**Hand-over after the visit: hand-pumped bee smoker**

The customer supplies beekeeping shops and wants a smoker for hobby and small commercial keepers. The user lights burlap in it, pumps cool smoke over the bees, and sets it down or hangs it up between puffs. They will take 100,000 a year.

What they need:

- **Fuel:** room for at least 1 litre above the fire's air supply, through an opening of at least 85 mm so that a gloved hand can pack it. Users press the fuel down with up to 50 N. It smoulders at about 350 °C.
- **Smoke:** at least 0.5 litre of air a puff. A slow full squeeze should take no more than 40 N in the hand. Smoke leaves forwards, away from the hand. No embers may be drawn back into the pump, and none should blow out on the bees.
- **Refilling:** opened with one gloved finger. It stays open by itself, and stays shut when carried or tipped.
- **Touch:** at least 5 mm of air between the hot wall and whatever keeps hands and clothes off it, more than half way round, except where that is held.
- **Hanging:** on the wall of an open hive, 19 to 22 mm thick.
- **Size:** the finished smoker must go into their box, 310 x 280 x 140 mm inside.
- **Mass:** no more than 1.0 kg empty, since it is carried all day.
- **Surroundings:** outdoors, in damp, tar and propolis. It gets dropped and scraped clean.
- **Cost:** no more than 9 euros to make, packing excluded.

The maker is a metal housewares firm. It has die casting, enamelling, presses, spinning, welding, wire work, tube bending, machining and assembly lines. Its regular suppliers do plastics, rubber, plating, textiles, woodwork, springs and catalogue fasteners.

---

Heights are from the ground; radii are from the can's axis.

## What a puff and a packed fire demand

1. **Loads.** The smoker weighs about 1 kg, plus 60 g of burlap: 1.06 x 9.81 = 10.4 N. I design the hanging parts for 12 N, the fire's floor for 50 N of tamping, and the pump for 40 N in the hand.

2. **Can size.** A 102 mm can with its mouth at 192 mm and its grate's top at 43.5 mm holds π x 50.6² x 148.5 = 1.19 litres. The mouth is 97.3 mm across inside its hem, enough for a gloved hand and for the 95 mm grate. The box leaves 118 mm above the mouth for a lid.

## Pumping without sucking the fire back

3. **Wedge bellows, not a rubber bulb.** A bulb that gives 0.5 litre must be over 98 mm across even if it empties fully, too big to close in one hand, and its rubber would sit by a hot can. Two 120 x 178 mm boards, hinged along the bottom by their skin, also make the handle. They swing 17° from an 18° opening: ½ x 178² x 0.297 x 120 = 0.56 litre.

4. **An open gap, not a pipe.** A sealed pipe could draw smoke and embers back on every return stroke. So an 8 mm eyelet in the fixed board blows across about 18 mm of open air into a tube of 18.4 mm bore. Both axes are 26 mm up. The open tube also feeds the fire between puffs. A leather flap inside the moving board lets air in through a 12 mm hole.

5. **Return spring.** Stainless wire of 1.8 mm, 30 mm across, with 4 coils, gives 70,000 x 1.8⁴ / (8 x 28.2³ x 4) = 1.02 N/mm. It sits 90 mm up the boards and is pressed from 64 to 44 mm at rest. At a grip 150 mm up that is 1.02 x 20 x 90/150 = 12 N, so the boards should stay open when the smoker is carried by them. Shut, at 17.5 mm, it is 28 N.

## A can that survives fire and scraping

6. **Stainless, 0.5 mm, and 0.4 mm for the barrel.** Plated steel would be cheaper, but zinc melts near 420 °C and the fuel smoulders at 350 °C. Every 0.1 mm more on the barrel would add π x 101.5 x 200 x 0.1 x 0.0079 = 50 g. At 0.5 mm the smoker would weigh an estimated 1.02 kg, 20 g too much, so the barrel is 0.4 mm, though it dents sooner. Bottom and lid are 0.5 mm.

7. **Rolled and welded, not drawn.** A drawn can this deep needs a blank of √(102² + 4 x 102 x 189) = 296 mm, 2.9 times its diameter. That takes several draws. A rolled strip with one seam and a shallow drawn bottom serves the cost aim better. The bottom's flange is rolled round the barrel's edge and tucked under.

8. **Grate.** A 1 mm stainless disc stands on four legs bent from its own rim. Its underside is 35 mm over the floor, above the air tube. Its 37 holes of 5 mm open 726 mm², against 266 mm² in the tube.

## A lid that lifts with one finger

9. **Slanted cone on a collar.** The cone leans forward, so smoke leaves away from the hand, and it ends at 275 mm. It is a fan of sheet, curved and welded under the spout. Its flange is rolled on to the collar from outside.

10. **Friction, not a latch.** A latch adds parts and a second hand movement. Two pips on the barrel's tapered neck rub in the collar instead. At 0.4 mm the neck may press them only 0.8³ = 0.51 times as hard as at 0.5 mm, so they are struck 0.6 mm beyond the collar's bore, for the grip that 0.3 mm would give there: 0.6 x 0.51 = 0.3. A hard drop asks for more.

11. **Hinge without a pin.** One leaf's tongue is curled round a bar in the other leaf, which saves a part. The axis is 15 mm outside the can's wall, so the collar's near edge rises too as the lid opens. The lid swings 160° and rests on the hook.

12. **Sparks.** A disc with 61 holes of 5 mm springs into the collar and can be hooked out, so that the cone can be scraped.

## Keeping hands off, and hanging up

13. **Wire cage.** A perforated sheet shield would punch much of its metal into scrap and still need a hook. Eight uprights and a hairpin hook, all of 2.5 mm wire, are welded to four hoops of 2.2 mm. The cage stands off the heat, so zinc-plated S355 steel serves here at less cost than stainless.

14. **Hook.** The slot is 25 − 2.5 = 22.5 mm. With 12 N on two wires, 25 mm out at worst, the stress is 6 x 25 / 1.53 = 98 MPa, against a yield of 355 MPa.

15. **Bracket.** A V channel of 0.8 mm stainless is spot welded to the barrel. It holds the bellows off the heat and anchors two hoops.

## Making 100,000 a year

- **Barrel, collar:** pierced flat, rolled, seam welded, then profile rolled. Holes must be placed at their developed heights, and so must the collar's warning sign, which is struck in the flat.
- **Bottom, air tube:** drawn. They need rounded corners; the tube is zinc plated.
- **Bracket, lid leaf:** progressive dies. Holes keep clear of the bends.
- **Can leaf:** blanked and formed with its tongue upright, then curled in assembly.
- **Grate, screen:** pierced and blanked in one stroke; the grate's legs are bent afterwards.
- **Cone:** blanked, curved, welded, drilled and seamed. Its shape must unroll flat.
- **Wire parts:** bent on a wire former. The guard is plated after welding, so the welds are covered.
- **Boards:** routed from 9 mm plywood.
- **Skin, flap:** 1 mm leather, cut with steel-rule dies.
- **Edge strips:** 0.3 mm tinned DC01 steel, soft enough to staple through.
- **Spring:** coiled with closed ends.
- **Bought:** rivets, 3.5 x 9.5 mm screws, eyelet, staples and burlap.

## Order of assembly

1. Seam the bottom to the barrel and roll the beads, neck and hem.
2. Weld on the bracket. Put the air tube through from inside and swage it.
3. Rivet on the can leaf and drop in the grate.
4. Weld and plate the guard. Slide it up from below with the anchor hoops sprung open, and bend their ends over in the bracket.
5. Seam cone and collar together; add loop, screen and lid leaf.
6. Lower the lid's window over the tongue and curl the tongue.
7. Fit eyelet, flap and spring to the boards. Glue the skin round them, then wrap and staple the strips.
8. Screw the bellows to the bracket with an angle driver.

## Check against the brief

| Target | Verdict |
|---|---|
| Fuel 1 litre, opening 85 mm | Met: 1.19 litres, 97.3 mm |
| Tamping 50 N | To be tested: the bottom is estimated to yield first at about 58 N; this has to be worked out hot too, as heat weakens the steel, and the bottom made thicker if it falls short |
| Puff 0.5 litre | To be tested: 0.56 litre swept, but some air stays behind if the skin bulges outwards |
| Slow squeeze 40 N | To be tested: the spring takes 28 N at 150 mm up, and folding the skin adds to it |
| Smoke forwards | Met by the slanted spout: its mouth is turned 55° forward from upright, on the side away from the bellows |
| No embers drawn back or blown out | Drawing back: to be tested, the gap serves it. Blowing out: missed, as bits under 5 mm pass the screen; before release it needs finer holes, sized by tests on glowing burlap, and will clog sooner |
| One-finger opening, stays open | Loop of 25 mm and 160° swing; to be tested in gloves |
| Stays shut | To be tested: it rests on the pips' friction |
| 5 mm of air, over half way round | Air gap met: 6.3 mm at the hoops, less only toward the feet and tips that hold the cage; wires over 257°. Keeping hands off: open, as fingertips pass them |
| Hive wall 19 to 22 mm | Met: 22.5 mm slot |
| Box 310 x 280 x 140 mm | Met: about 275 x 248 x 125 mm |
| Mass 1.0 kg | Not shown yet: by estimate the 0.4 mm barrel brings it to 1.02 − 0.05 = 0.97 kg, which leaves 30 g for the catch and for any thicker bottom or further guard; to be weighed with all of these on |
| Damp, tar, drops | Damp, tar and scraping: to be tested; stainless and zinc serve it, and grate and screen come out. Drops: missed, as a hard one may open the lid; a catch that the lifting finger frees has still to be worked out |
| Cost 9 euros | Not costed: parts, tools and labour have to be priced before release; the rolled can, pinless hinge and plated wire serve it |

Trade-offs that I accept, except the first two:

- With no latch, a hard drop may open the lid and spill the fire. Before release it needs a catch that the finger in the loop frees as it lifts, proved by dropping a packed can.
- A fingertip can pass between the uprights, which are 27 mm apart, and the lid and the wall just below it are bare. Open wire guards are usual on smokers, but the risk of burns stays open: the customer has still to be asked whether this one will do. If not, it needs closer wires, and a guard over the lid and the wall just below it. A hot-surface sign of 13 x 11 mm, struck 0.15 mm deep into the back of the lid's collar, warns of the hot metal, and so does the leaflet.
- The spring is near solid when shut: 17.5 mm, against about 12.6 mm.
- The screen must bow to go in, which strains the collar.
- The notches above the grate's legs leave openings of 17 x 9.5 mm. Burlap bridges them; loose pellets could fall through.

The model doesn't have two needed changes yet: it still has the screen with 5 mm holes, and it lacks the catch.

design.py (build123d, millimetres) builds the pieces and their assembly, and ends with product, the parts list, where each made piece names the folder of its shop programs. Its other words: bodies: what moves as one, the first standing still; joins: how the copies of a body hold; joints: a tree, each at 0 in the pose drawn; holds_by: the pair that keeps a setting, or hand, or load; stops: copies that meet at the end of a range; springs: their two ends; order: each copy with the way it comes from, and how far; show: about six seconds of the product at work; set: formed after fitting; beside: lies by the product; prop: only held or worked on; flexes: a piece that bends as the hinge; slings: cloth or cord fast to two bodies; in_place: wound, tied or threaded where it sits; limbs: a latch, tab or flap that bends as part of its piece; yearly: how many are made in a year; spec: the ratings, loads, sizes and flows of such a product. Part 1 of 2:

FILE: design.py
"""Hand-pumped bee smoker: a stainless fire can with a hinged cone lid, a wire guard and suede bellows."""

from math import asin, copysign, cos, degrees, radians, sin, sqrt, tan

from build123d import *


SHEET, BARREL = 0.5, 0.4  # can and lid, from mirror-finish coil; the barrel is thinner, to save mass
PLATE, LEAF = 0.8, 1.2  # bracket and hinge leaves

# Can
CAN_R, CAN_TOP = 51, 192
BEAD_Z = 161
BEAD, STOP_BEAD = (40, 3, 5.5), (55, 1.5, 2.5)  # flank angle, root radius, crest radius
NECK_Z, NECK_TAPER, NECK_R = 183, 8, 4  # the neck narrows, which leads the lid on and clears its swing and its rivets
HEM = 2  # the mouth's edge is turned in
PIP_Z, PIP_R = 188, 3  # two pips high on the neck hold the lid by friction
PIP_GRIP = 0.6  # they are struck so far beyond the collar's bore, and the lid springs the neck oval; drawn pressed back, on a round neck
SEAM_H = 3.5  # the bottom's rolled rim
RECESS, DISH_R = 5, 1.5  # its raised panel
TUCK, TUCK_R, TUCK_L = 30, 2, 1.5  # the seam is rolled under, which locks the bottom in
AIR_Z = 26
TUBE_D, TUBE_WALL, TUBE_TO = 20, 0.8, 66
TUBE_HOLE, TUBE_FLANGE, SWAGE_D = 21.5, 27, 24.5  # the tube's flange lies inside the wall, and a bead is swaged against its outside
GRATE_R, GRATE_H, GRATE_T = 47.5, 35, 1
GRATE_HOLE, GRATE_PITCH, GRATE_RINGS = 5, 11, 3
LEGS, LEG_R, LEG_W, LEG_SLOT = 4, 39, 14, 1.5  # the legs stand in from the rim, clear of the air tube however the grate lies

# Lid
LID_PLAY, LID_TOP = 0.4, 203
CURL_Z, CURL_R = 181.5, 1.35
SHOULDER_ANGLE, SHOULDER_R, GROOVE_R = 50, 2.5, 1  # the groove under the lid's rim
RIM_R, RIM_WRAP = 1, 60  # the collar's bead inside the rim, and how far it reaches over and under its widest line
SCREEN_R, SCREEN_HOLE, SCREEN_PITCH, SCREEN_RINGS = 49.5, 5, 11, 4
LUGS, LUG_W, LUG_R = 3, 8, 50.9  # the screen's lugs spring in behind the groove
CONE_R, APEX = 48.5, Vector(-87, 0, 285)  # an oblique cone, cut off at the spout
SPOUT, SPOUT_TILT = Vector(-73.5, 0, 269), 55
WELD_D = 1  # the seam under the spout
LOOP_WIRE, LOOP_R, EYE_R = 1.7, 13.5, 3.4
LOOP_NECK, LOOP_NECK_R, LOOP_LEG = 14.5, 5, 10
LOOP_CROSS, LOOP_TWIST = 42, 2  # the slope at which its legs cross, and the twist that lets them pass
LOOP_UP, LOOP_SPREAD = 39, 22  # up the cone's back, and round it to each rivet
LOOP_RIVET, LOOP_HOLE = (4, 7, 1.2), 4.2  # semi-tubular rivet 4 x 5: shank, head, head's height
SIGN, SIGN_R, SIGN_LINE, SIGN_DEPTH, SIGN_Z = 10, 1, 0.7, 0.15, 184.6  # hot-surface sign: its sides between the corners, corner radius, lines, and the height of its foot

# Hinge
LEAF_W, LEAF_TOP, LEAF_SLOPE = 17, 195, 22
LEAF_RIVET_Y, LEAF_RIVET_Z = 4.2, 191
WINDOW_W, WINDOW_L, BAR_W = 10.4, 5, 2  # the bar's corners have 0.2 of play in the knuckle
ARM, ARM_W, ARM_SLOPE, TONGUE_W = 13.5, 13.6, 11, 10
KNUCKLE_R, KNUCKLE_WRAP = 1.25, 295
EAR_Z, EAR_H, EAR_ANGLE = 170.4, 7.6, 16
HINGE_RIVET, HINGE_HOLE = (2.5, 4.5, 0.8), 2.6  # semi-tubular rivet 2.5 x 3.2
LID_OPEN = 160  # the cone lies on the hook

# Guard
WIRE, HOOP_WIRE, WELD_SINK = 2.5, 2.2, 0.3
GUARD_R = 60.5  # to the middle of the uprights
UPRIGHTS_A_SIDE, UPRIGHT_STEP = 4, 28.5
FOOT, FOOT_R = 11, 3.75
KNEE_Z, KNEE_R, LEAN, TIP = 131, 6, 19, 22.5
HOOK_TOP, HOOK_R, HOOK_DROP = 160, 12.5, 22  # takes hive walls of 3/4 to 7/8 inch (19 to 22 mm)
MIDDLE_Z = 78.5  # of hoops and bracket
ANCHOR_HOOP_Z, OPEN_HOOP_Z = 32.5, 51  # above and below the middle
TAIL_ANGLE, TAIL_CHAMFER = 36, 0.4  # the hoops leave their circle so far from the bellows' side
ANCHOR_END = 6  # bent over behind the bracket's wing

# Bracket
WELD_ANGLE, WELD_LAND = 10, 4  # the back lies on the barrel along two rows of spot welds
WING_ANGLE, SHOULDER, BRACKET_FLANGE = 64, 17, 14
BRACKET_H, NECK_H, FLANGE_H = 80, 58, 74
SCREW_Y, SCREW_Z = 40, 32
SCREW_D, SCREW_L, SCREW_HEAD, SCREW_HEAD_H, PILOT_D = 3.5, 9.5, 6.6, 2.9, 2.5  # tapping screw ST3.5

# Bellows
BOARD_X, BOARD_Z = 86, 5
BOARD_W, BOARD_H, BOARD_T, BOARD_R = 120, 178, 9, 1
BOARD_GAP, OPENING, STROKE = 4, 18, 17  # between the bottom edges; angle at rest; swing until the folded skin lies between the boards
SKIN, SQUEEZE = 1, 0.2  # the suede, and how much the strips press it on all four edges of a board
SKIN_HOLD, SKIN_LAP = 7, 11  # glued on a board's edge, and over its own end, low on the far side
STRIP, LIP = 0.3, 5
STRIP_HEM = 2  # the edge on the skin's side is folded under
DENT_L, DENT_W, DENT = 9, 3.6, 0.2  # round each staple
STAPLE, FLAP_STAPLE = (5.7, 12, 1, 1.25), (9.2, 6, 0.55, 0.75)  # types 90/12 and 71/6: crown, leg, wire's thickness and width
SIDE_STAPLES, SIDE_PITCH, TOP_STAPLES, TOP_PITCH = 5, 36, 3, 50
BOTTOM_STAPLES = (-48, -10, 10, 48)  # by the corners and at the strip's ends
EYELET_BORE, EYELET_RIM, EYELET_DOME, EYELET_SHEET = 8, 14, 1.6, 0.25
EYELET_GRIP, EYELET_ROLL, EYELET_ROOM = 2.4, 1.2, 15  # it is rolled over in a counterbore
SPRING_D, SPRING_WIRE, SPRING_COILS, SPRING_FREE = 30, 1.8, 4, 64  # holds the boards open against the grip that carries the smoker
SPRING_UP, SEAT_D, SEAT_DEPTH = 90, 33, 6
INTAKE_UP, INTAKE_D = 46, 12  # below the hand's grip
FLAP_W, FLAP_H, FLAP_ROOT = 28, 36, 17

# Fuel
BURLAP, BURLAP_LAYERS, BURLAP_SHIFT, BURLAP_FAN = (170, 90, 2), 12, 1.5, 2.4  # without frayed edges
BURLAP_AT = Pos(-66, 154) * Rot(Z=25)

CAN_BOTTOM = WIRE + SHEET + BARREL / 2
LAPPED = (SHEET + BARREL) / 2  # between the middles of the barrel's wall and a sheet that lies on it
BORE_R = CAN_R + LID_PLAY
COLLAR_R = BORE_R + SHEET
HOOP_R = GUARD_R - (WIRE + HOOP_WIRE) / 2 + WELD_SINK

ON_FLOOR = (Align.CENTER, Align.CENTER, Align.MIN)
HANGING = (Align.CENTER, Align.CENTER, Align.MAX)


def sind(angle):
    return sin(radians(angle))


def cosd(angle):
    return cos(radians(angle))


def bent_line(start, rows):
    """A centre line from the location start along its x, and the location at its end. A row: straight, turn about the line, bend toward y, radius."""
    at, edges = start, []
    for straight, turn, angle, radius in rows:
        if straight:
            edges.append(Edge.make_line(at.position, (at * Pos(straight)).position))
        at = at * Pos(straight) * Rot(X=turn)
        if angle:
            side = copysign(radius, angle)
            places = [at * Pos(Y=side) * Rot(Z=angle * part) * Pos(Y=-side) for part in (0, 0.5, 1)]
            edges.append(Edge.make_three_point_arc(*(place.position for place in places)))
            at = places[-1]
    return Wire(edges), at


def round_wire(path, diameter):
    with BuildPart() as wire:
        with BuildSketch(Plane(path @ 0, z_dir=path % 0)):
            Circle(diameter / 2)
        sweep(path=path)
    return wire.part


def wall_line(r, z, heading, rows):
    """The middle line of a round wall, from r, z. A row: straight, bend, radius."""
    return bent_line(Pos(r, z) * Rot(Z=heading), [(straight, 0, angle, radius) for straight, angle, radius in rows])[0]


def sheet_ring(line, thickness=SHEET):
    with BuildPart() as ring:
        with BuildSketch(Plane.XZ):
            trace(line, line_width=thickness)
        revolve(axis=Axis.Z)
    return ring.part


def honeycomb(rings, pitch):
    steps = range(-rings, rings + 1)
    return [(pitch * (i + j / 2), pitch * j * sind(60)) for i in steps for j in steps if abs(i + j) <= rings]


def outline(corners):
    """A flat face from corners (x, y) or (x, y, radius)."""
    face = Face(Wire.make_polygon([corner[:2] for corner in corners]))
    for x, y, radius in (corner for corner in corners if len(corner) == 3):
        face = face.fillet_2d(radius, [face.vertices().sort_by_distance((x, y, 0))[0]])
    return face


def both_sides(half):
    return half + [(-x, *rest) for x, *rest in reversed(half)]


def blank(corners, holes, thickness, window=None):
    with BuildPart() as flat:
        with BuildSketch():
            add(outline(corners))
            for x, y, diameter in holes:
                with Locations((x, y)):
                    Circle(diameter / 2, mode=Mode.SUBTRACT)
            if window:
                add(outline(window), mode=Mode.SUBTRACT)
        extrude(amount=thickness, dir=(0, 0, 1))
    return flat.part


def across(y, width, angle, radius):
    return (-width / 2, y), (width / 2, y), angle, radius


def k_factor(radius, thickness):
    return 0.38 if radius <= thickness else 0.43 if radius <= 3 * thickness else 0.5


def allowance(angle, radius, thickness):
    return radians(abs(angle)) * (radius + k_factor(radius, thickness) * thickness)


def folded(sheet, thickness, bends):
    """Folds a flat blank. A bend: from, to, angle, inside radius; what lies left of its line goes up. Outermost bends come first."""
    for start, end, angle, radius in bends:
        way, zone = (Vector(end) - Vector(start)).normalized(), allowance(angle, radius, thickness)
        left = Vector(0, 0, 1).cross(way)
        root = Plane(Vector(start) - left * zone / 2, z_dir=left)
        axis = Axis(root.origin + (0, 0, thickness + radius if angle > 0 else -radius), way * copysign(1, angle))
        flanges = split(sheet, root.offset(zone), Keep.TOP).translate(-left * zone)
        corners = [Solid.revolve(face, abs(angle), axis) for face in flanges.faces().filter_by(root) if root.contains(face.center(), 1e-4)]
        sheet = split(sheet, root, Keep.BOTTOM) + [*corners, *flanges.rotate(axis, abs(angle)).solids()]
    return sheet


def radial(angle, r, z):
    """A place on the can's wall, with z pointing out; the angle counts from the spout's side."""
    return Rot(Z=angle) * Plane((-r, 0, z), x_dir=(0, -1, 0), z_dir=(-1, 0, 0)).location


# ---------------------------------------------------------------- can

def bead(straight, flank, root, crest):
    return [(straight, -flank, root), (0, 2 * flank, crest), (0, -flank, root)]


def bead_half(flank, root, crest):
    return (root + crest) * sind(flank)


STOP_CREST_R = CAN_R - BARREL / 2 + STOP_BEAD[1] - sum(STOP_BEAD[1:]) * cosd(STOP_BEAD[0])  # centre of the crest's arc
STOP_Z = CURL_Z - sqrt((STOP_BEAD[2] + CURL_R + LAPPED) ** 2 - (COLLAR_R - SHEET / 2 + CURL_R - STOP_CREST_R) ** 2)  # the collar's curl lies on it
EAR_RIVETS = [radial(side * EAR_ANGLE, CAN_R + LEAF, EAR_Z) for side in (1, -1)]


TUCK_TOP = CAN_BOTTOM + TUCK_L * cosd(TUCK) + TUCK_R * sind(TUCK)


def dome(radius, height):
    """The top of a ball about the origin."""
    with BuildPart() as cap:
        Sphere(radius, rotation=(90, 90, 0))
        split(bisect_by=Plane.XY.offset(radius - height))
    return cap.part


def barrel_line():
    rows = [(TUCK_L, TUCK, TUCK_R), *bead(BEAD_Z - bead_half(*BEAD) - TUCK_TOP, *BEAD)]
    rows += bead(STOP_Z - bead_half(*STOP_BEAD) - BEAD_Z - bead_half(*BEAD), *STOP_BEAD)
    neck = (CAN_TOP - 1.5 * BARREL - NECK_Z - NECK_R * sind(NECK_TAPER)) / cosd(NECK_TAPER)
    rows += [(NECK_Z - STOP_Z - bead_half(*STOP_BEAD), NECK_TAPER, NECK_R), (neck, 180, BARREL), (HEM, 0, 0)]
    return wall_line(CAN_R - BARREL / 2 - TUCK_L * sind(TUCK) - TUCK_R * (1 - cosd(TUCK)), CAN_BOTTOM, 90 - TUCK, rows)


def make_barrel():
    pip_h = LID_PLAY + (PIP_Z - NECK_Z) * sind(NECK_TAPER) + BARREL / 2
    pip, dent = dome(PIP_R, pip_h), dome(PIP_R - BARREL, pip_h)
    with BuildPart() as barrel:
        add(sheet_ring(barrel_line(), BARREL))
        with Locations(*(radial(angle, BORE_R - PIP_R, PIP_Z) * Rot(X=-NECK_TAPER) for angle in (90, -90))):
            add(pip)
            add(dent, mode=Mode.SUBTRACT)
        with Locations(*EAR_RIVETS):
            Cylinder(HINGE_HOLE / 2, 6, mode=Mode.SUBTRACT)
        with Locations(radial(180, CAN_R, AIR_Z)):
            Cylinder(TUBE_HOLE / 2, 10, mode=Mode.SUBTRACT)
    return barrel.part


FLOOR_Z = WIRE + RECESS  # top of the bottom's panel
PANEL = (CAN_R - BARREL - SHEET / 2 - DISH_R, -90, DISH_R)


def make_bottom():
    rows = [PANEL, (FLOOR_Z - SHEET / 2 - DISH_R - TUCK_TOP, -TUCK, TUCK_R - LAPPED), (TUCK_L, 180, LAPPED), (TUCK_L, TUCK, TUCK_R + LAPPED), (WIRE + SEAM_H - TUCK_TOP, 0, 0)]
    return sheet_ring(wall_line(0, FLOOR_Z - SHEET / 2, 0, rows))


def spigot(wall, end):
    """The solid inside the barrel's wall and the air tube, or, wall further in, the room inside the tube and its flange."""
    with BuildPart() as body:
        Cylinder(CAN_R - BARREL - wall, 2 * CAN_R, rotation=(0, 0, 180))
        with Locations(Plane.YZ):
            Cylinder(TUBE_D / 2 - wall, end, align=ON_FLOOR)
        fillet(body.edges().filter_by(GeomType.BSPLINE), TUBE_WALL + wall)
    return body.part


def ferrule(end):
    with BuildPart() as tube:
        add(spigot(0, end))
        with Locations(Plane.YZ):
            Cylinder(TUBE_FLANGE / 2, 2 * end, align=ON_FLOOR, mode=Mode.INTERSECT)
        add(spigot(TUBE_WALL, 2 * end), mode=Mode.SUBTRACT)
    return tube.part


def make_air_tube():
    with BuildPart() as tube:
        with BuildSketch():  # the swaged bead
            Circle(CAN_R + TUBE_WALL)
            Circle(CAN_R, mode=Mode.SUBTRACT)
        extrude(amount=SWAGE_D, both=True)
        with Locations(Plane.YZ):
            Cylinder(SWAGE_D / 2, TUBE_TO, align=ON_FLOOR, mode=Mode.INTERSECT)
            Cylinder((TUBE_D - TUBE_WALL) / 2, TUBE_TO, align=ON_FLOOR, mode=Mode.SUBTRACT)
        add(ferrule(TUBE_TO))
    return tube.part


GRATE_HOLES = honeycomb(GRATE_RINGS, GRATE_PITCH)
LEG_ANGLES = [(leg + 0.5) * 360 / LEGS for leg in range(LEGS)]


def grate_disc():
    with BuildSketch() as disc:
        Circle(GRATE_R)
        with PolarLocations(LEG_R - LEG_SLOT, LEGS, LEG_ANGLES[0]):  # reliefs beside the legs
            Rectangle(LEG_W, LEG_W + 2 * LEG_SLOT, align=(Align.MIN, Align.CENTER), mode=Mode.SUBTRACT)
    return disc.face()


def make_grate():  # its legs are bent down from notches in the rim
    leg_line = wall_line(LEG_R - LEG_SLOT, GRATE_T / 2, 0, [(LEG_SLOT, -90, 1.5 * GRATE_T), (GRATE_H - GRATE_T, 0, 0)])
    with BuildPart() as leg:
        with BuildSketch(Plane.XZ):
            trace(leg_line, line_width=GRATE_T)
        extrude(amount=LEG_W / 2, both=True)
    with BuildPart() as grate:
        with BuildSketch():
            add(grate_disc())
            with Locations(*GRATE_HOLES):
                Circle(GRATE_HOLE / 2, mode=Mode.SUBTRACT)
        extrude(amount=GRATE_T)
        with PolarLocations(0, LEGS, LEG_ANGLES[0]):
            add(leg.part)
    return grate.part


BACK = (CAN_R - PLATE) * tan(radians(WELD_ANGLE / 2))  # from the middle, and from a row of welds, to the bend between them
_, WING_AT = bent_line(Pos(CAN_R + PLATE / 2) * Rot(Z=90), [(BACK, 0, WELD_ANGLE, 1.5 * PLATE), (BACK + WELD_LAND, 0, -WELD_ANGLE - WING_ANGLE, 1.5 * PLATE)])
WING = (BOARD_X - PLATE / 2 - 1.5 * PLATE * (1 - cosd(WING_ANGLE)) - WING_AT.position.X) / sind(WING_ANGLE)
BACK_ZONE, ROOT_ZONE, WING_ZONE = (allowance(angle, PLATE, PLATE) for angle in (WELD_ANGLE, WELD_ANGLE + WING_ANGLE, WING_ANGLE))
WING_START = 2 * BACK + BACK_ZONE + WELD_LAND + ROOT_ZONE  # in the flat
FLANGE_START = WING_START + WING + WING_ZONE
WING_ROOT, WING_SKEW = WING_AT.position.rotate(Axis.Z, -TAIL_ANGLE), WING_ANGLE + TAIL_ANGLE - 90  # across and along a hoop's tail
ANCHOR_OUT = (HOOP_R - WING_ROOT.X) / cosd(WING_SKEW)  # the tail meets the wing so far from its root
TAIL = ANCHOR_OUT * sind(WING_SKEW) - WING_ROOT.Y
ANCHOR_HOLE = WING_START + ANCHOR_OUT
SCREW_HOLE = FLANGE_START + SCREW_Y - WING_AT.position.Y - WING * cosd(WING_ANGLE) - 1.5 * PLATE * sind(WING_ANGLE)
BRACKET_EDGE = [(BRACKET_H / 2, WING_START + SHOULDER, 6), (NECK_H / 2, WING_START + SHOULDER, 3), (FLANGE_H / 2, WING_START + WING), (FLANGE_H / 2, FLANGE_START + BRACKET_FLANGE, 5)]
BRACKET_FLAT = both_sides([(x, -y, *rest) for x, y, *rest in reversed(BRACKET_EDGE)] + BRACKET_EDGE)
BRACKET_HOLES = [(sx * x, sy * y, d) for x, y, d in ((ANCHOR_HOOP_Z, ANCHOR_HOLE, HOOP_WIRE + 0.8), (SCREW_Z, SCREW_HOLE, SCREW_D + 0.7)) for sx in (1, -1) for sy in (1, -1)]
BRACKET_BENDS = [across(side * y, side * width, angle, PLATE) for y, width, angle in (
    (FLANGE_START - WING_ZONE / 2, FLANGE_H, -WING_ANGLE), (WING_START - ROOT_ZONE / 2, BRACKET_H, WELD_ANGLE + WING_ANGLE), (BACK + BACK_ZONE / 2, BRACKET_H, -WELD_ANGLE)) for side in (1, -1)]


def make_bracket():
    """A V channel: its back straddles the barrel, the hoops hook into its wings, and its flanges carry the bellows."""
    return folded(blank(BRACKET_FLAT, BRACKET_HOLES, PLATE), PLATE, BRACKET_BENDS)


# ---------------------------------------------------------------- hinge

EAR_ZONE = allowance(EAR_ANGLE, LEAF, LEAF)
EAR_STRAIGHT = (CAN_R - LEAF) * tan(radians(EAR_ANGLE / 2))
EAR_HOLE = 2 * EAR_STRAIGHT + EAR_ZONE
ARM_ZONE, KNUCKLE_ZONE = allowance(90 - ARM_SLOPE, LEAF, LEAF), allowance(KNUCKLE_WRAP, KNUCKLE_R, LEAF)
KNUCKLE_START = EAR_H / 2 + ARM_ZONE + ARM
CAN_LEAF_FLAT = both_sides([(EAR_HOLE + EAR_H / 2, -EAR_H / 2, 3.5), (EAR_HOLE + EAR_H / 2, EAR_H / 2, 3.5), (ARM_W / 2, EAR_H / 2), (ARM_W / 2, EAR_H / 2 + ARM_ZONE + LEAF),
                            (TONGUE_W / 2, KNUCKLE_START - LEAF), (TONGUE_W / 2, KNUCKLE_START + KNUCKLE_ZONE + 0.1)])
CAN_LEAF_HOLES = [(side * EAR_HOLE, 0, HINGE_HOLE) for side in (1, -1)]


def can_leaf_bends(wrap):
    ear = EAR_STRAIGHT + EAR_ZONE / 2
    return [across(KNUCKLE_START + allowance(wrap, KNUCKLE_R, LEAF) / 2, TONGUE_W, -wrap, KNUCKLE_R), across(EAR_H / 2 + ARM_ZONE / 2, ARM_W, 90 - ARM_SLOPE, LEAF),
            *(((side * ear, side * EAR_H / 2), (side * ear, -side * EAR_H / 2), -EAR_ANGLE, LEAF) for side in (1, -1))]


def make_can_leaf(wrap=KNUCKLE_WRAP):
    """Two ears lie on the barrel; the arm tapers to a tongue that is curled through the lid leaf's window."""
    return folded(blank(CAN_LEAF_FLAT, CAN_LEAF_HOLES, LEAF), LEAF, can_leaf_bends(wrap))


_, ARM_END = bent_line(Plane((-CAN_R - LEAF / 2, 0, EAR_Z + EAR_H / 2), x_dir=(0, 0, 1), z_dir=(0, -1, 0)).location, [(0, 0, 90 - ARM_SLOPE, 1.5 * LEAF), (ARM, 0, 0, 0)])
PIVOT = (ARM_END * Pos(Y=-KNUCKLE_R - LEAF / 2)).position
LEAF_ARM = (-PIVOT.X - COLLAR_R - LEAF / 2 - 1.5 * LEAF * (1 - sind(LEAF_SLOPE))) / cosd(LEAF_SLOPE)
LEAF_FOOT = LEAF_RIVET_Z - PIVOT.Z - LEAF_ARM * sind(LEAF_SLOPE) - 1.5 * LEAF * cosd(LEAF_SLOPE)
LEAF_ZONE = allowance(90 - LEAF_SLOPE, LEAF, LEAF)
BAR_Y = LEAF_FOOT + LEAF_ZONE + LEAF_ARM

LID_LEAF_FLAT = both_sides([(LEAF_W / 2, LEAF_RIVET_Z - LEAF_TOP, 1), (LEAF_W / 2, BAR_Y + BAR_W / 2, 1)])
LID_LEAF_WINDOW = both_sides([(WINDOW_W / 2, BAR_Y - BAR_W / 2 - WINDOW_L, 0.4), (WINDOW_W / 2, BAR_Y - BAR_W / 2, 0.4)])
LID_LEAF_HOLES = [(side * LEAF_RIVET_Y, 0, HINGE_HOLE) for side in (1, -1)]
LID_LEAF_BENDS = [across(LEAF_FOOT + LEAF_ZONE / 2, LEAF_W, 90 - LEAF_SLOPE, LEAF)]
LEAF_RIVETS = [radial(0, COLLAR_R + LEAF, LEAF_RIVET_Z) * Pos(side * LEAF_RIVET_Y) for side in (1, -1)]


def make_lid_leaf():
    """The bar at the end of its window is the hinge's pin."""
    return folded(blank(LID_LEAF_FLAT, LID_LEAF_HOLES, LEAF, LID_LEAF_WINDOW), LEAF, LID_LEAF_BENDS)


# ---------------------------------------------------------------- lid

# The cone's flange is rolled down round the collar's bead and into its groove, from outside.
RIM_Z = LID_TOP - 1.5 * SHEET - RIM_R  # centre of the bead
RIM_CENTRE_R = COLLAR_R - SHEET / 2 - (SHOULDER_R + GROOVE_R) * (1 - cosd(SHOULDER_ANGLE)) + GROOVE_R - (GROOVE_R + RIM_R) * cosd(RIM_WRAP)

RIM_LINE = wall_line(RIM_CENTRE_R, LID_TOP - SHEET / 2, 0, [(0, -90 - RIM_WRAP, RIM_R + SHEET)])


def collar_line():
    wall = RIM_Z - (GROOVE_R + RIM_R) * sind(RIM_WRAP) - (SHOULDER_R + GROOVE_R) * sind(SHOULDER_ANGLE) - CURL_Z
    rows = [(0, -270, CURL_R), (wall, SHOULDER_ANGLE, SHOULDER_R), (0, -SHOULDER_ANGLE - RIM_WRAP, GROOVE_R), (0, 2 * RIM_WRAP, RIM_R)]  # curl, wall, groove, bead
    return wall_line(COLLAR_R - SHEET / 2 + CURL_R, CURL_Z + CURL_R, 0, rows)


def struck_sign():
    """What the hot-surface sign takes out of the collar's back: a triangle round three waves over a bar."""
    with BuildPart() as sign:
        with BuildSketch(Plane(radial(180, COLLAR_R - 2, SIGN_Z))):
            trace(bent_line(Pos(-SIGN / 2), [(SIGN, 0, 120, SIGN_R)] * 3)[0], line_width=SIGN_LINE)
            with Locations((0, 2)):
                Rectangle(5, SIGN_LINE)
            for x in (-1.8, 0, 1.8):
                trace(bent_line(Pos(x, 3) * Rot(Z=60), [(0, 0, 60, 1.3), (0, 0, -60, 1.3)])[0], line_width=SIGN_LINE)
        extrude(amount=4)
        Cylinder(COLLAR_R - SIGN_DEPTH, 2 * LID_TOP, mode=Mode.SUBTRACT)
    return sign.part


def make_collar():
    with BuildPart() as collar:
        add(sheet_ring(collar_line()))
        add(struck_sign(), mode=Mode.SUBTRACT)
        with Locations(*LEAF_RIVETS):
            Cylinder(HINGE_HOLE / 2, 6, mode=Mode.SUBTRACT)
    return collar.part


SCREEN_HOLES = honeycomb(SCREEN_RINGS, SCREEN_PITCH)
SCREEN_Z = RIM_Z - sqrt((RIM_R - SHEET / 2) ** 2 - (LUG_R - RIM_CENTRE_R) ** 2)  # its lugs lie in the collar's bead


def screen_disc():
    with BuildSketch() as disc:
        with PolarLocations(SCREEN_R, LUGS):
            Rectangle(LUG_W, LUG_W)
        Circle(LUG_R, mode=Mode.INTERSECT)
        Circle(SCREEN_R)
    return disc.face()


def make_screen():  # it is bowed to go in, and hooked out to scrape the cone
    with BuildPart() as screen:
        with BuildSketch():
            add(screen_disc())
            with Locations(*SCREEN_HOLES):
                Circle(SCREEN_HOLE / 2, mode=Mode.SUBTRACT)
        extrude(amount=SHEET)
    return screen.part


# The loop's eyes lie in two planes that touch the cone and meet in a ridge over its back.
RIDGE_FOOT = Vector(CONE_R / cosd(LOOP_SPREAD), 0, LID_TOP)
RIDGE_WAY = (APEX - RIDGE_FOOT).normalized()
RIDGE = Plane(RIDGE_FOOT + RIDGE_WAY * LOOP_UP, x_dir=(0, 1, 0), z_dir=Vector(0, 1, 0).cross(RIDGE_WAY))
SEAT_SLOPE = degrees(asin(RIDGE.z_dir.X * sind(LOOP_SPREAD) / sqrt(1 - (RIDGE_WAY.X * sind(LOOP_SPREAD)) ** 2)))
LOOP_ROWS = [(0, -LOOP_TWIST, 180 - LOOP_CROSS, LOOP_R), (LOOP_NECK, 0, LOOP_CROSS - SEAT_SLOPE, LOOP_NECK_R), (LOOP_LEG, 90 - LOOP_TWIST, -150, EYE_R), (0, 0, -150, EYE_R)]
LOOP_HALF, EYE_END = bent_line(Plane((0, 0, 0), x_dir=(1, 0, 0), z_dir=(0, 1, 0)).location, LOOP_ROWS)
EYE = Pos((EYE_END * Pos(Y=-EYE_R)).position) * Rot(Y=-SEAT_SLOPE)
LOOP_AT = RIDGE.location * Pos(Z=EYE.position.X * tan(radians(SEAT_SLOPE)) + LOOP_WIRE / 2 / cosd(SEAT_SLOPE) - EYE.position.Z)
LOOP_RIVETS = [LOOP_AT * Rot(Z=turn) * EYE * Pos(Z=LOOP_WIRE / 2) for turn in (0, 180)]


def loop_path():
    return Wire(LOOP_HALF.edges() + LOOP_HALF.rotate(Axis.Z, 180).edges())


def make_pull_loop():
    return round_wire(loop_path(), LOOP_WIRE)


SPOUT_CUT = Plane(SPOUT, z_dir=(-sind(SPOUT_TILT), 0, cosd(SPOUT_TILT)))


def hood(wall, flange_r):
    """The solid under the cone and its flange, or, wall further in, the room inside them."""
    high = APEX.Z - LID_TOP
    front, back, side = (wall * sqrt(1 + (run / high) ** 2) for run in (APEX.X + CONE_R, APEX.X - CONE_R, CONE_R))
    with BuildPart() as body:
        for rise in (-2, high - 6 - wall):
            radius = CONE_R * (1 - rise / high)
            with BuildSketch(Plane((APEX.X * rise / high + (front - back) / 2, 0, LID_TOP + rise))):
                Ellipse(radius - (front + back) / 2, radius - side)
        loft(ruled=True)
        with Locations((0, 0, LID_TOP - wall)):
            Cylinder(flange_r, flange_r, align=HANGING)
        fillet(body.edges().filter_by_position(Axis.Z, LID_TOP - wall - 0.1, LID_TOP - wall + 0.1).filter_by(GeomType.CIRCLE, reverse=True), SHEET + wall)
    return body.part


def make_cone():
    """A fan of sheet, curved and welded under the spout."""
    foot = Vector(-CONE_R, 0, LID_TOP)
    with BuildPart() as cone:
        add(hood(0, RIM_CENTRE_R))
        add(hood(SHEET, 2 * RIM_CENTRE_R), mode=Mode.SUBTRACT)
        with Locations(Plane(foot + (SHEET / 2, 0, 0), z_dir=APEX - foot).offset(2 * WELD_D)):
            Cylinder(WELD_D / 2, (SPOUT - foot).length, align=ON_FLOOR)
        split(bisect_by=SPOUT_CUT, keep=Keep.BOTTOM)
        add(sheet_ring(RIM_LINE))
        with Locations(*LOOP_RIVETS):
            Cylinder(LOOP_HOLE / 2, 8, mode=Mode.SUBTRACT)
    return cone.part


# ---------------------------------------------------------------- guard

def foot_start(x, y):
    return Plane((x + FOOT + FOOT_R, y, WIRE / 2), x_dir=(-1, 0, 0), z_dir=(0, 1, 0)).location


def upright_path():
    return bent_line(foot_start(-GUARD_R, 0), [(FOOT, 0, 90, FOOT_R), (KNEE_Z - WIRE / 2 - FOOT_R, 0, LEAN, KNEE_R), (TIP, 0, 0, 0)])[0]


def make_upright():
    return round_wire(upright_path(), WIRE)


def hook_path():
    half, leg = GUARD_R * sind(UPRIGHT_STEP / 2), HOOK_TOP - HOOK_R - WIRE / 2 - FOOT_R
    rows = [(FOOT, 0, 90, FOOT_R), (leg, 0, -180, HOOK_R), (HOOK_DROP, 90, 180, half), (HOOK_DROP, -90, -180, HOOK_R), (leg, 0, 90, FOOT_R), (FOOT, 0, 0, 0)]
    return bent_line(foot_start(-GUARD_R * cosd(UPRIGHT_STEP / 2), -half), rows)[0]


def make_hook():
    return round_wire(hook_path(), WIRE)


def hoop_path(tail, end_rows=()):
    """Round the can's front, and straight on toward both wings of the bracket."""
    ring, end = bent_line(Rot(Z=TAIL_ANGLE) * Pos(HOOP_R) * Rot(Z=90), [(0, 0, 360 - 2 * TAIL_ANGLE, HOOP_R)])
    leg, _ = bent_line(end, [(tail, 0, 0, 0), *end_rows])
    return Wire(ring.edges() + leg.edges() + leg.mirror(Plane.XZ).edges())


def open_hoop_path():
    return hoop_path(TAIL - 2)


def make_open_hoop():
    with BuildPart() as hoop:
        add(round_wire(open_hoop_path(), HOOP_WIRE))
        chamfer(hoop.faces().filter_by(GeomType.PLANE).edges(), TAIL_CHAMFER)
    return hoop.part


def make_anchor_hoop():
    return round_wire(hoop_path(TAIL, [(0, -90, 90, HOOP_WIRE), (ANCHOR_END, 0, 0, 0)]), HOOP_WIRE)


# ---------------------------------------------------------------- bellows
# A board lies on its outer face, with its bottom edge on the x axis.

WEDGE_AT = Pos(BOARD_X + BOARD_T, 0, BOARD_Z) * Rot(Y=OPENING / 2) * Pos(BOARD_GAP / 2)  # midway between the boards
FOLD = (WEDGE_AT * Pos(BOARD_GAP / 2)).position  # the moving board swings about this edge
FIXED_AT = Plane((BOARD_X, 0, BOARD_Z), x_dir=(0, 1, 0), z_dir=(1, 0, 0)).location
MOVING_AT = Pos(FOLD) * Rot(Y=OPENING) * Plane((BOARD_T, 0, 0), x_dir=(0, -1, 0), z_dir=(-1, 0, 0)).location
SCREWS = [(sx * SCREW_Y, MIDDLE_Z - BOARD_Z + sy * SCREW_Z) for sx in (1, -1) for sy in (1, -1)]
OUTLET_UP = AIR_Z - BOARD_Z
SPRING_SEAT = (0, SPRING_UP, SEAT_D, SEAT_DEPTH)  # a hole in the inner face: x, y, diameter, depth
FIXED_HOLES = {"seat for the spring": [SPRING_SEAT], "counterbore for the eyelet": [(0, OUTLET_UP, EYELET_ROOM, BOARD_T - EYELET_GRIP)],
               "outlet": [(0, OUTLET_UP, EYELET_BORE + 2 * EYELET_SHEET, BOARD_T)], "pilot holes for the screws": [(x, y, PILOT_D, BOARD_T) for x, y in SCREWS]}
MOVING_HOLES = {"seat for the spring": [SPRING_SEAT], "intake": [(0, INTAKE_UP, INTAKE_D, BOARD_T)]}


def board(holes):
    with BuildPart() as panel:
        with BuildSketch():
            RectangleRounded(BOARD_W, BOARD_H, BOARD_R, align=(Align.CENTER, Align.MIN))
        extrude(amount=BOARD_T)
        for x, y, diameter, depth in sum(holes.values(), []):
            with Locations((x, y, BOARD_T)):
                Hole(diameter / 2, depth)
    return panel.part


def make_fixed_board():
    return board(FIXED_HOLES)


def make_moving_board():
    return board(MOVING_HOLES)


FLAP_FLAT = both_sides([(FLAP_W / 2, -FLAP_W / 2, 5), (FLAP_W / 2, FLAP_H - FLAP_W / 2, 2)])


def make_flap():
    return blank(FLAP_FLAT, [], SKIN)


# The limp suede lies flat on the boards' ends, under the strips. Its four folds are drawn straight, so it crosses those ends aslant, and its top doesn't sag
PINCH = 0.45 * SKIN  # the most that it is drawn into a board
SKIN_TOP, SKIN_BOTTOM = BOARD_H * cosd(OPENING / 2) - PINCH, PINCH - SKIN_HOLD * sind(OPENING / 2)
SKIN_ZONE = allowance(90, BOARD_R, SKIN)
TOP_END = BOARD_W / 2 - BOARD_R  # in the flat, from the middle of the top
SKIN_SIDE_END = TOP_END + SKIN_ZONE + SKIN_TOP - SKIN_BOTTOM - 2 * BOARD_R
HINGE_END = SKIN_SIDE_END + SKIN_ZONE + 2 * TOP_END + SKIN - 2 * SQUEEZE  # the near side runs on as the hinge, unbroken, and turns up over the far side's end
SKIN_WIDE, SKIN_NARROW = (BOARD_GAP / 2 + SKIN_HOLD / cosd(OPENING / 2) + z * tan(radians(OPENING / 2)) for z in (SKIN_TOP - BOARD_R, SKIN_BOTTOM))
SKIN_EDGE = [(-SKIN_SIDE_END, SKIN_NARROW), (-TOP_END - SKIN_ZONE, SKIN_WIDE), (TOP_END + SKIN_ZONE, SKIN_WIDE), (SKIN_SIDE_END, SKIN_NARROW), (HINGE_END + SKIN_ZONE + SKIN_LAP, SKIN_NARROW)]
SKIN_FLAT = [(x, -y) for x, y in SKIN_EDGE] + SKIN_EDGE[::-1]
SKIN_AT = WEDGE_AT * Plane((0, 0, SKIN_TOP), x_dir=(0, -1, 0)).location


def fold(x, y0, y1, angle, radius, thickness):
    """A bend across a band, which starts at x and turns what lies further out."""
    middle = x + copysign(allowance(angle, radius, thickness) / 2, x)
    return *[(middle, y0), (middle, y1)][::-1 if x > 0 else 1], angle, radius


SKIN_BENDS = [fold(x, -SKIN_WIDE, SKIN_WIDE, -angle, BOARD_R, SKIN) for x, angle in ((-TOP_END, 90.15), (HINGE_END, 90), (SKIN_SIDE_END, 90), (TOP_END, 90))]


def make_skin():
    """A band round both boards; its ends are lapped and glued."""
    return folded(blank(SKIN_FLAT, [], SKIN), SKIN, SKIN_BENDS)


STRIP_OFF = SKIN - SQUEEZE + 2 * STRIP  # from the board, the same all round: the hem, two thicknesses high, presses the skin
CORNER_R = BOARD_R + STRIP_OFF
CORNER_ZONE, LIP_ZONE, HEM_ZONE = allowance(90, CORNER_R, STRIP), allowance(90, STRIP, STRIP), allowance(180, STRIP / 2, STRIP)
SIDE_END = TOP_END + CORNER_ZONE + BOARD_H - 2 * BOARD_R
STRIP_END = SIDE_END + CORNER_ZONE + TOP_END - 0.2
WALL = BOARD_T - 2.5 * STRIP  # between lip and hem
LIP_EDGE, HEM_EDGE, MITRE = LIP_ZONE + LIP - STRIP, -WALL - HEM_ZONE - STRIP_HEM, LIP - CORNER_R


def notch(x0, x1, root, shoulder, edge, mitre):
    """Frees the lip or the hem at a corner of the frame."""
    return [(x0 - 0.3 - mitre, edge, 1), (x0 - 0.3, shoulder), (x0 - 0.3, root), (x1 + 0.3, root), (x1 + 0.3, shoulder), (x1 + 0.3 + mitre, edge, 1)]


HEM_SIDE = [point for x, room in ((TOP_END, 0), (SIDE_END, SKIN_LAP)) for point in notch(x - room, x + CORNER_ZONE, 0.1 - WALL, -WALL - HEM_ZONE, HEM_EDGE, 1)]  # with room for the skin's lap
LIP_SIDE = [point for x in (TOP_END, SIDE_END) for point in notch(x, x + CORNER_ZONE, -0.1, LIP_ZONE, LIP_EDGE, MITRE)]
STRIP_FLAT = both_sides([*HEM_SIDE, (STRIP_END, HEM_EDGE, 1), (STRIP_END, LIP_EDGE, 1), *LIP_SIDE[::-1]])
HEM_BEND, LIP_BEND = across(-WALL - HEM_ZONE / 2, -2 * STRIP_END, 180, STRIP / 2), across(LIP_ZONE / 2, 2 * STRIP_END, 90, STRIP)
STRIP_CORNERS = [fold(x, -WALL, 0, 90, CORNER_R, STRIP) for x in (SIDE_END, -SIDE_END, TOP_END, -TOP_END)]
STRIP_AT = Plane((0, BOARD_H + STRIP_OFF + STRIP, STRIP), x_dir=(-1, 0, 0), z_dir=(0, -1, 0)).location


def on_edge(turn, half, along):
    """A staple's place at the bottom of its dent, in the middle of a board's edge."""
    return Pos(0, BOARD_H / 2, BOARD_T / 2) * Rot(Z=turn) * Plane.XZ.location * Pos(along, 0, half + STRIP_OFF + STRIP - DENT)


def row(count, pitch):
    return [(i - (count - 1) / 2) * pitch for i in range(count)]


STAPLES = [on_edge(turn, half, along) for turn, half, places in ((90, BOARD_W / 2, row(SIDE_STAPLES, SIDE_PITCH)), (-90, BOARD_W / 2, row(SIDE_STAPLES, SIDE_PITCH)),
                                                               (180, BOARD_H / 2, row(TOP_STAPLES, TOP_PITCH)), (0, BOARD_H / 2, BOTTOM_STAPLES)) for along in places]


def strip_frame(corners):
    return folded(blank(STRIP_FLAT, [], STRIP), STRIP, [HEM_BEND, LIP_BEND, *corners])


def make_edge_strip():
    """An angle that frames a board and clamps the skin. The staples are shot through it: they make its dents and their own holes."""
    with BuildPart() as dent:
        with BuildSketch(Plane.XY.offset(DENT)):
            SlotOverall(DENT_L, DENT_W)
        extrude(amount=-DENT, taper=75)
    places = [STRIP_AT.inverse() * at for at in STAPLES]
    staple = make_staple(*STAPLE)
    with BuildPart() as strip:
        add(strip_frame(STRIP_CORNERS))
        with Locations(*(at * Pos(Z=-STRIP) for at in places)):
            add(dent.part)
        with Locations(*places):
            add(dent.part, mode=Mode.SUBTRACT)
            add(staple, mode=Mode.SUBTRACT)
    return strip.part


# The spring bows to lie flat in both seats; it is drawn straight, touching each at one edge
SPRING_WAY = Vector(cosd(OPENING / 2), 0, -sind(OPENING / 2))
SPRING_SEATS = [(at * Pos(0, SPRING_UP, BOARD_T - SEAT_DEPTH)).position for at in (FIXED_AT, MOVING_AT)]
SPRING_OFF = SPRING_D / 2 * tan(radians(OPENING / 2))
SPRING_L = (SPRING_SEATS[1] - SPRING_SEATS[0]).dot(SPRING_WAY) - 2 * SPRING_OFF


def make_spring():
    with BuildPart() as spring:
        Cylinder(SPRING_D / 2, SPRING_L, align=ON_FLOOR)
        Cylinder(SPRING_D / 2 - SPRING_WIRE, SPRING_L, align=ON_FLOOR, mode=Mode.SUBTRACT)
    return spring.part


# ---------------------------------------------------------------- bought parts

def make_burlap():
    """The fuel: layers of cloth, fanned out."""
    with BuildPart() as fuel:
        for layer in range(BURLAP_LAYERS):
            with Locations(Pos(0, layer * BURLAP_SHIFT, layer * BURLAP[2]) * Rot(Z=-layer * BURLAP_FAN)):
                Box(*BURLAP, align=ON_FLOOR)
    return fuel.part


def make_staple(crown, leg, thickness, width):
    top = (Align.CENTER, Align.MAX)
    with BuildPart() as staple:
        with BuildSketch(Plane.XZ):
            with Locations((0, thickness)):
                RectangleRounded(crown, 2 * leg, thickness, align=top)
            Rectangle(crown - 2 * thickness, 3 * leg, align=top, mode=Mode.SUBTRACT)
            with Locations((0, thickness - leg)):
                Rectangle(2 * crown, 3 * leg, align=top, mode=Mode.SUBTRACT)
        extrude(amount=width / 2, both=True)
    return staple.part


def make_eyelet():
    wide, roll = (EYELET_RIM - EYELET_BORE) / 4, EYELET_ROLL / 2
    with BuildPart() as eyelet:
        with BuildSketch(Plane.XZ):
            for z, half, high, inward in ((0, wide, EYELET_DOME, Align.MAX), (-EYELET_GRIP, roll, roll, Align.MIN)):  # domed flange and rolled tail
                with Locations((EYELET_BORE / 2 + half, z)):
                    Ellipse(half, high)
                    Ellipse(half - EYELET_SHEET, high - EYELET_SHEET, mode=Mode.SUBTRACT)
                    Rectangle(EYELET_RIM, EYELET_GRIP, align=(Align.CENTER, inward), mode=Mode.SUBTRACT)
            with Locations((EYELET_BORE / 2, 0)):
                Rectangle(EYELET_SHEET, EYELET_GRIP, align=(Align.MIN, Align.MAX))
        revolve(axis=Axis.Z)
    return eyelet.part


def make_rivet(d, head, head_h, grip):
    """Semi-tubular rivet as set: an oval head, and its tail rolled over behind the grip."""
    with BuildPart() as rivet:
        Cylinder(head / 2, head_h, align=ON_FLOOR)
        fillet(rivet.edges().group_by(Axis.Z)[-1], 0.8 * head_h)
        Cylinder(d / 2, grip, align=HANGING)
        with Locations((0, 0, -grip)):
            Cylinder(0.75 * d, 0.2 * d, align=HANGING)
            Cylinder(0.35 * d, 0.2 * d, align=HANGING, mode=Mode.SUBTRACT)
    return rivet.part


def make_screw():
    point = 0.8 * SCREW_D
    with BuildPart() as screw:
        Cylinder(SCREW_HEAD / 2, SCREW_HEAD_H, align=ON_FLOOR)
        fillet(screw.edges().group_by(Axis.Z)[-1], 1.5)
        Cylinder(SCREW_D / 2, SCREW_L - point, align=HANGING)
        with Locations((0, 0, point - SCREW_L)):
            Cone(SCREW_D / 10, SCREW_D / 2, point, align=HANGING)
        with Locations((0, 0, SCREW_HEAD_H)):  # cross recess
            for turn in (0, 90):
                Box(3.8, 0.8, 1.6, rotation=(0, 0, turn), align=HANGING, mode=Mode.SUBTRACT)
    return screw.part


UPRIGHT_ANGLES = [side * (i + 1.5) * UPRIGHT_STEP for side in (1, -1) for i in range(UPRIGHTS_A_SIDE)]
FLAP_AT = MOVING_AT * Pos(0, INTAKE_UP, BOARD_T)

if __name__ == "__main__":
    upright, open_hoop, anchor_hoop, strip, staple, screw = make_upright(), make_open_hoop(), make_anchor_hoop(), make_edge_strip(), make_staple(*STAPLE), make_screw()
    loop_rivet, hinge_rivet = make_rivet(*LOOP_RIVET, LOOP_WIRE + SHEET + 0.15), make_rivet(*HINGE_RIVET, LEAF + BARREL + 0.05)
    lid_rivet = make_rivet(*HINGE_RIVET, LEAF + SHEET + 0.35)  # its tail lies aslant on the collar's curve
    assembly = Compound(children=[
        Location() * make_barrel(),  # Barrel-1
        Location() * make_bottom(),  # Bottom-1
        Pos(Z=AIR_Z) * make_air_tube(),  # Air tube-1
        radial(180, CAN_R, MIDDLE_Z) * Rot(Z=90) * make_bracket(),  # Bracket-1
        Pos(Z=FLOOR_Z + GRATE_H) * make_grate(),  # Grate-1
        radial(0, CAN_R, EAR_Z) * make_can_leaf(),  # Can leaf-1
        *[at * hinge_rivet for at in EAR_RIVETS],  # Can rivet
        Location() * make_collar(),  # Collar-1
        Pos(Z=SCREEN_Z) * make_screen(),  # Screen-1
        Location() * make_cone(),  # Cone-1
        LOOP_AT * make_pull_loop(),  # Pull loop-1
        *[at * loop_rivet for at in LOOP_RIVETS],  # Loop rivet
        radial(0, COLLAR_R, LEAF_RIVET_Z) * Rot(Z=180) * make_lid_leaf(),  # Lid leaf-1
        *[at * lid_rivet for at in LEAF_RIVETS],  # Lid rivet
        *[Rot(Z=angle) * upright for angle in UPRIGHT_ANGLES],  # Upright
        Location() * make_hook(),  # Hook-1
        *[Pos(Z=MIDDLE_Z + side * OPEN_HOOP_Z) * open_hoop for side in (1, -1)],  # Open hoop
        *[Pos(Z=MIDDLE_Z) * Rot(X=turn) * Pos(Z=ANCHOR_HOOP_Z) * anchor_hoop for turn in (0, 180)],  # Anchor hoop
        FIXED_AT * make_fixed_board(),  # Fixed board-1
        MOVING_AT * make_moving_board(),  # Moving board-1
        FIXED_AT * Pos(Y=OUTLET_UP) * Rot(X=180) * make_eyelet(),  # Eyelet-1
        FLAP_AT * make_flap(),  # Flap-1
        FLAP_AT * Pos(0, FLAP_ROOT, SKIN) * make_staple(*FLAP_STAPLE),  # Flap staple-1
        Plane(SPRING_SEATS[0], z_dir=SPRING_WAY).location * Pos(Z=SPRING_OFF) * make_spring(),  # Spring-1
        SKIN_AT * make_skin(),  # Skin-1
        *[at * STRIP_AT * strip for at in (FIXED_AT, MOVING_AT)],  # Edge strip
        *[at * place * staple for at in (FIXED_AT, MOVING_AT) for place in STAPLES],  # Staple
        *[FIXED_AT * Pos(x, y, -PLATE) * Rot(X=180) * screw for x, y in SCREWS],  # Screw
        BURLAP_AT * make_burlap(),  # Burlap-1
    ])


def copies(name, count, first=1):
    return [f"{name}-{i}" for i in range(first, first + count)]


def made(folder, material, finish, **more):
    return {"folder": folder, "material": material, "finish": finish, **more}


STAINLESS, POLISHED, YELLOW_ZINC = "stainless steel 304", "polished stainless steel", "yellow zinc"
SPRING_STAINLESS = "stainless spring steel 301"
GUARD_STEEL = "structural steel S355"
UPRIGHTS, HOOPS = copies("Upright", 2 * UPRIGHTS_A_SIDE) + ["Hook-1"], copies("Open hoop", 2) + copies("Anchor hoop", 2)
FIXED_STAPLES, MOVING_STAPLES = copies("Staple", len(STAPLES)), copies("Staple", len(STAPLES), len(STAPLES) + 1)
TOWARD_MOVING = [cosd(OPENING), 0, -sind(OPENING)]
IN_BELLOWS = list((WEDGE_AT * Pos(Z=0.75 * BOARD_H)).position)


def driven(names, places, travel=20):
    return [{"put": [name], "from": list(Plane(place).z_dir), "travel": travel} for name, place in zip(names, places)]


product = {
    "name": "Bee smoker",
    "yearly": 100000,
    "pieces": {
        "Barrel": made("barrel", STAINLESS, POLISHED, set=True),  # with the bottom in, it is seamed, beaded, necked and hemmed
        "Bottom": made("bottom", STAINLESS, POLISHED, set=True),
        "Air tube": made("air_tube", "steel DC01", "zinc steel", set=True),
        "Bracket": made("bracket", STAINLESS, POLISHED),
        "Grate": made("grate", STAINLESS, "stainless steel"),
        "Can leaf": made("can_leaf", STAINLESS, POLISHED, set=True),
        "Lid leaf": made("lid_leaf", STAINLESS, POLISHED),
        "Collar": made("collar", STAINLESS, POLISHED, set=True),  # with the cone on, it is grooved and curled
        "Screen": made("screen", STAINLESS, "stainless steel"),
        "Cone": made("cone", STAINLESS, POLISHED, set=True),
        "Pull loop": made("pull_loop", SPRING_STAINLESS, "stainless steel"),
        "Upright": made("upright", GUARD_STEEL, YELLOW_ZINC),
        "Hook": made("hook", GUARD_STEEL, YELLOW_ZINC),
        "Open hoop": made("open_hoop", GUARD_STEEL, YELLOW_ZINC),
        "Anchor hoop": made("anchor_hoop", GUARD_STEEL, YELLOW_ZINC, flexible=True, set=True),  # its tails are sprung into the wings and bent over
        "Fixed board": made("fixed_board", "plywood", "beech"),
        "Moving board": made("moving_board", "plywood", "beech"),
        "Skin": made("skin", "leather", "#d6d6cf leather"),
        "Flap": made("flap", "leather", "#d6d6cf leather"),
        "Edge strip": made("edge_strip", "steel DC01", "bright tin", set=True),  # soft enough to staple through
        "Spring": made("spring", STAINLESS, "stainless steel"),  # hard-drawn spring wire of this grade
        "Can rivet": {"bought": "semi-tubular rivet 2.5 x 3.2, oval head", "material": STAINLESS, "finish": "stainless steel", "grams": 0.2, "set": True},
        "Lid rivet": {"bought": "semi-tubular rivet 2.5 x 3.2, oval head", "material": STAINLESS, "finish": "stainless steel", "grams": 0.2, "set": True},
        "Loop rivet": {"bought": "semi-tubular rivet 4 x 5, oval head", "material": STAINLESS, "finish": "stainless steel", "grams": 0.7, "set": True},
        "Eyelet": {"bought": "eyelet 8 mm, rim 14, nickel-plated brass", "material": "brass", "finish": "nickel", "grams": 0.6, "set": True},
        "Staple": {"bought": "staple 90/12, crown 5.7 x leg 12", "material": "zinc steel", "finish": "zinc steel", "grams": 0.25},
        "Flap staple": {"bought": "staple 71/6, crown 9.2 x leg 6", "material": "zinc steel", "finish": "zinc steel", "grams": 0.06},
        "Burlap": {"bought": "untreated burlap smoker fuel, one pack", "material": "fabric", "finish": "#a3805a fabric", "grams": 60, "prop": True},
        "Screw": {"bought": "TAPPING 3.5x9.5"},
    },
    "bodies": {
        "can": ["Barrel-1"],
        "lid": ["Collar-1", "Screen-1", "Cone-1", "Pull loop-1", "Lid leaf-1", *copies("Loop rivet", 2), *copies("Lid rivet", 2)],
        "moving board": ["Moving board-1", "Flap-1", "Flap staple-1", "Edge strip-2", *MOVING_STAPLES],
    },
    "joins": [
        ["Bottom-1", "Barrel-1", "crimp"],  # rolled seam
        ["Air tube-1", "Barrel-1", "stake"],  # swaged
        ["Bracket-1", "Barrel-1", "weld"],  # two rows of three spot welds
        ["Grate-1", "Bottom-1", "rests"],
        ["Collar-1", "Cone-1", "crimp"],  # rolled seam
        ["Screen-1", "Collar-1", "snap"],
        *[[hoop, upright, "weld"] for upright in UPRIGHTS for hoop in HOOPS],  # resistance welds
        ["Eyelet-1", "Fixed board-1", "stake"],  # its tail is rolled over
        ["Flap-1", "Moving board-1", "glue"],  # only above its hinge line; the staple keeps that strip from peeling
        ["Skin-1", "Fixed board-1", "glue"],
        ["Skin-1", "Moving board-1", "glue"],
    ],
    "joints": [
        # the pips hold it shut over the first 6 degrees, and open it lies past centre; the hand swings it in between
        {"name": "lid", "type": "hinge", "on": "can", "moves": "lid", "at": list(PIVOT), "axis": [0, -1, 0], "range": [0, LID_OPEN], "holds_by": "hand"},
        {"name": "squeeze", "type": "hinge", "on": "can", "moves": "moving board", "at": list(FOLD), "axis": [0, -1, 0], "range": [0, STROKE], "flexes": "Skin-1"},
    ],
    "stops": [{"joint": "lid", "at": 0, "between": ["Collar-1", "Barrel-1"]}, {"joint": "lid", "at": LID_OPEN, "between": ["Cone-1", "Hook-1"]}],
    "limbs": [{"name": "intake", "of": "Flap-1", "box": [[-FLAP_W, -FLAP_W, -1], [FLAP_W, FLAP_ROOT - 3, SKIN + 1]],
               "at": list((FLAP_AT * Pos(0, FLAP_ROOT - 3, SKIN / 2)).position), "axis": [0, 1, 0], "range": [0, 20]}],
    "slings": [["Skin-1", "can", "moving board"]],
    "springs": [{"copy": "Spring-1", "from": ["can", list(SPRING_SEATS[0])], "to": ["moving board", list(SPRING_SEATS[1])]}],
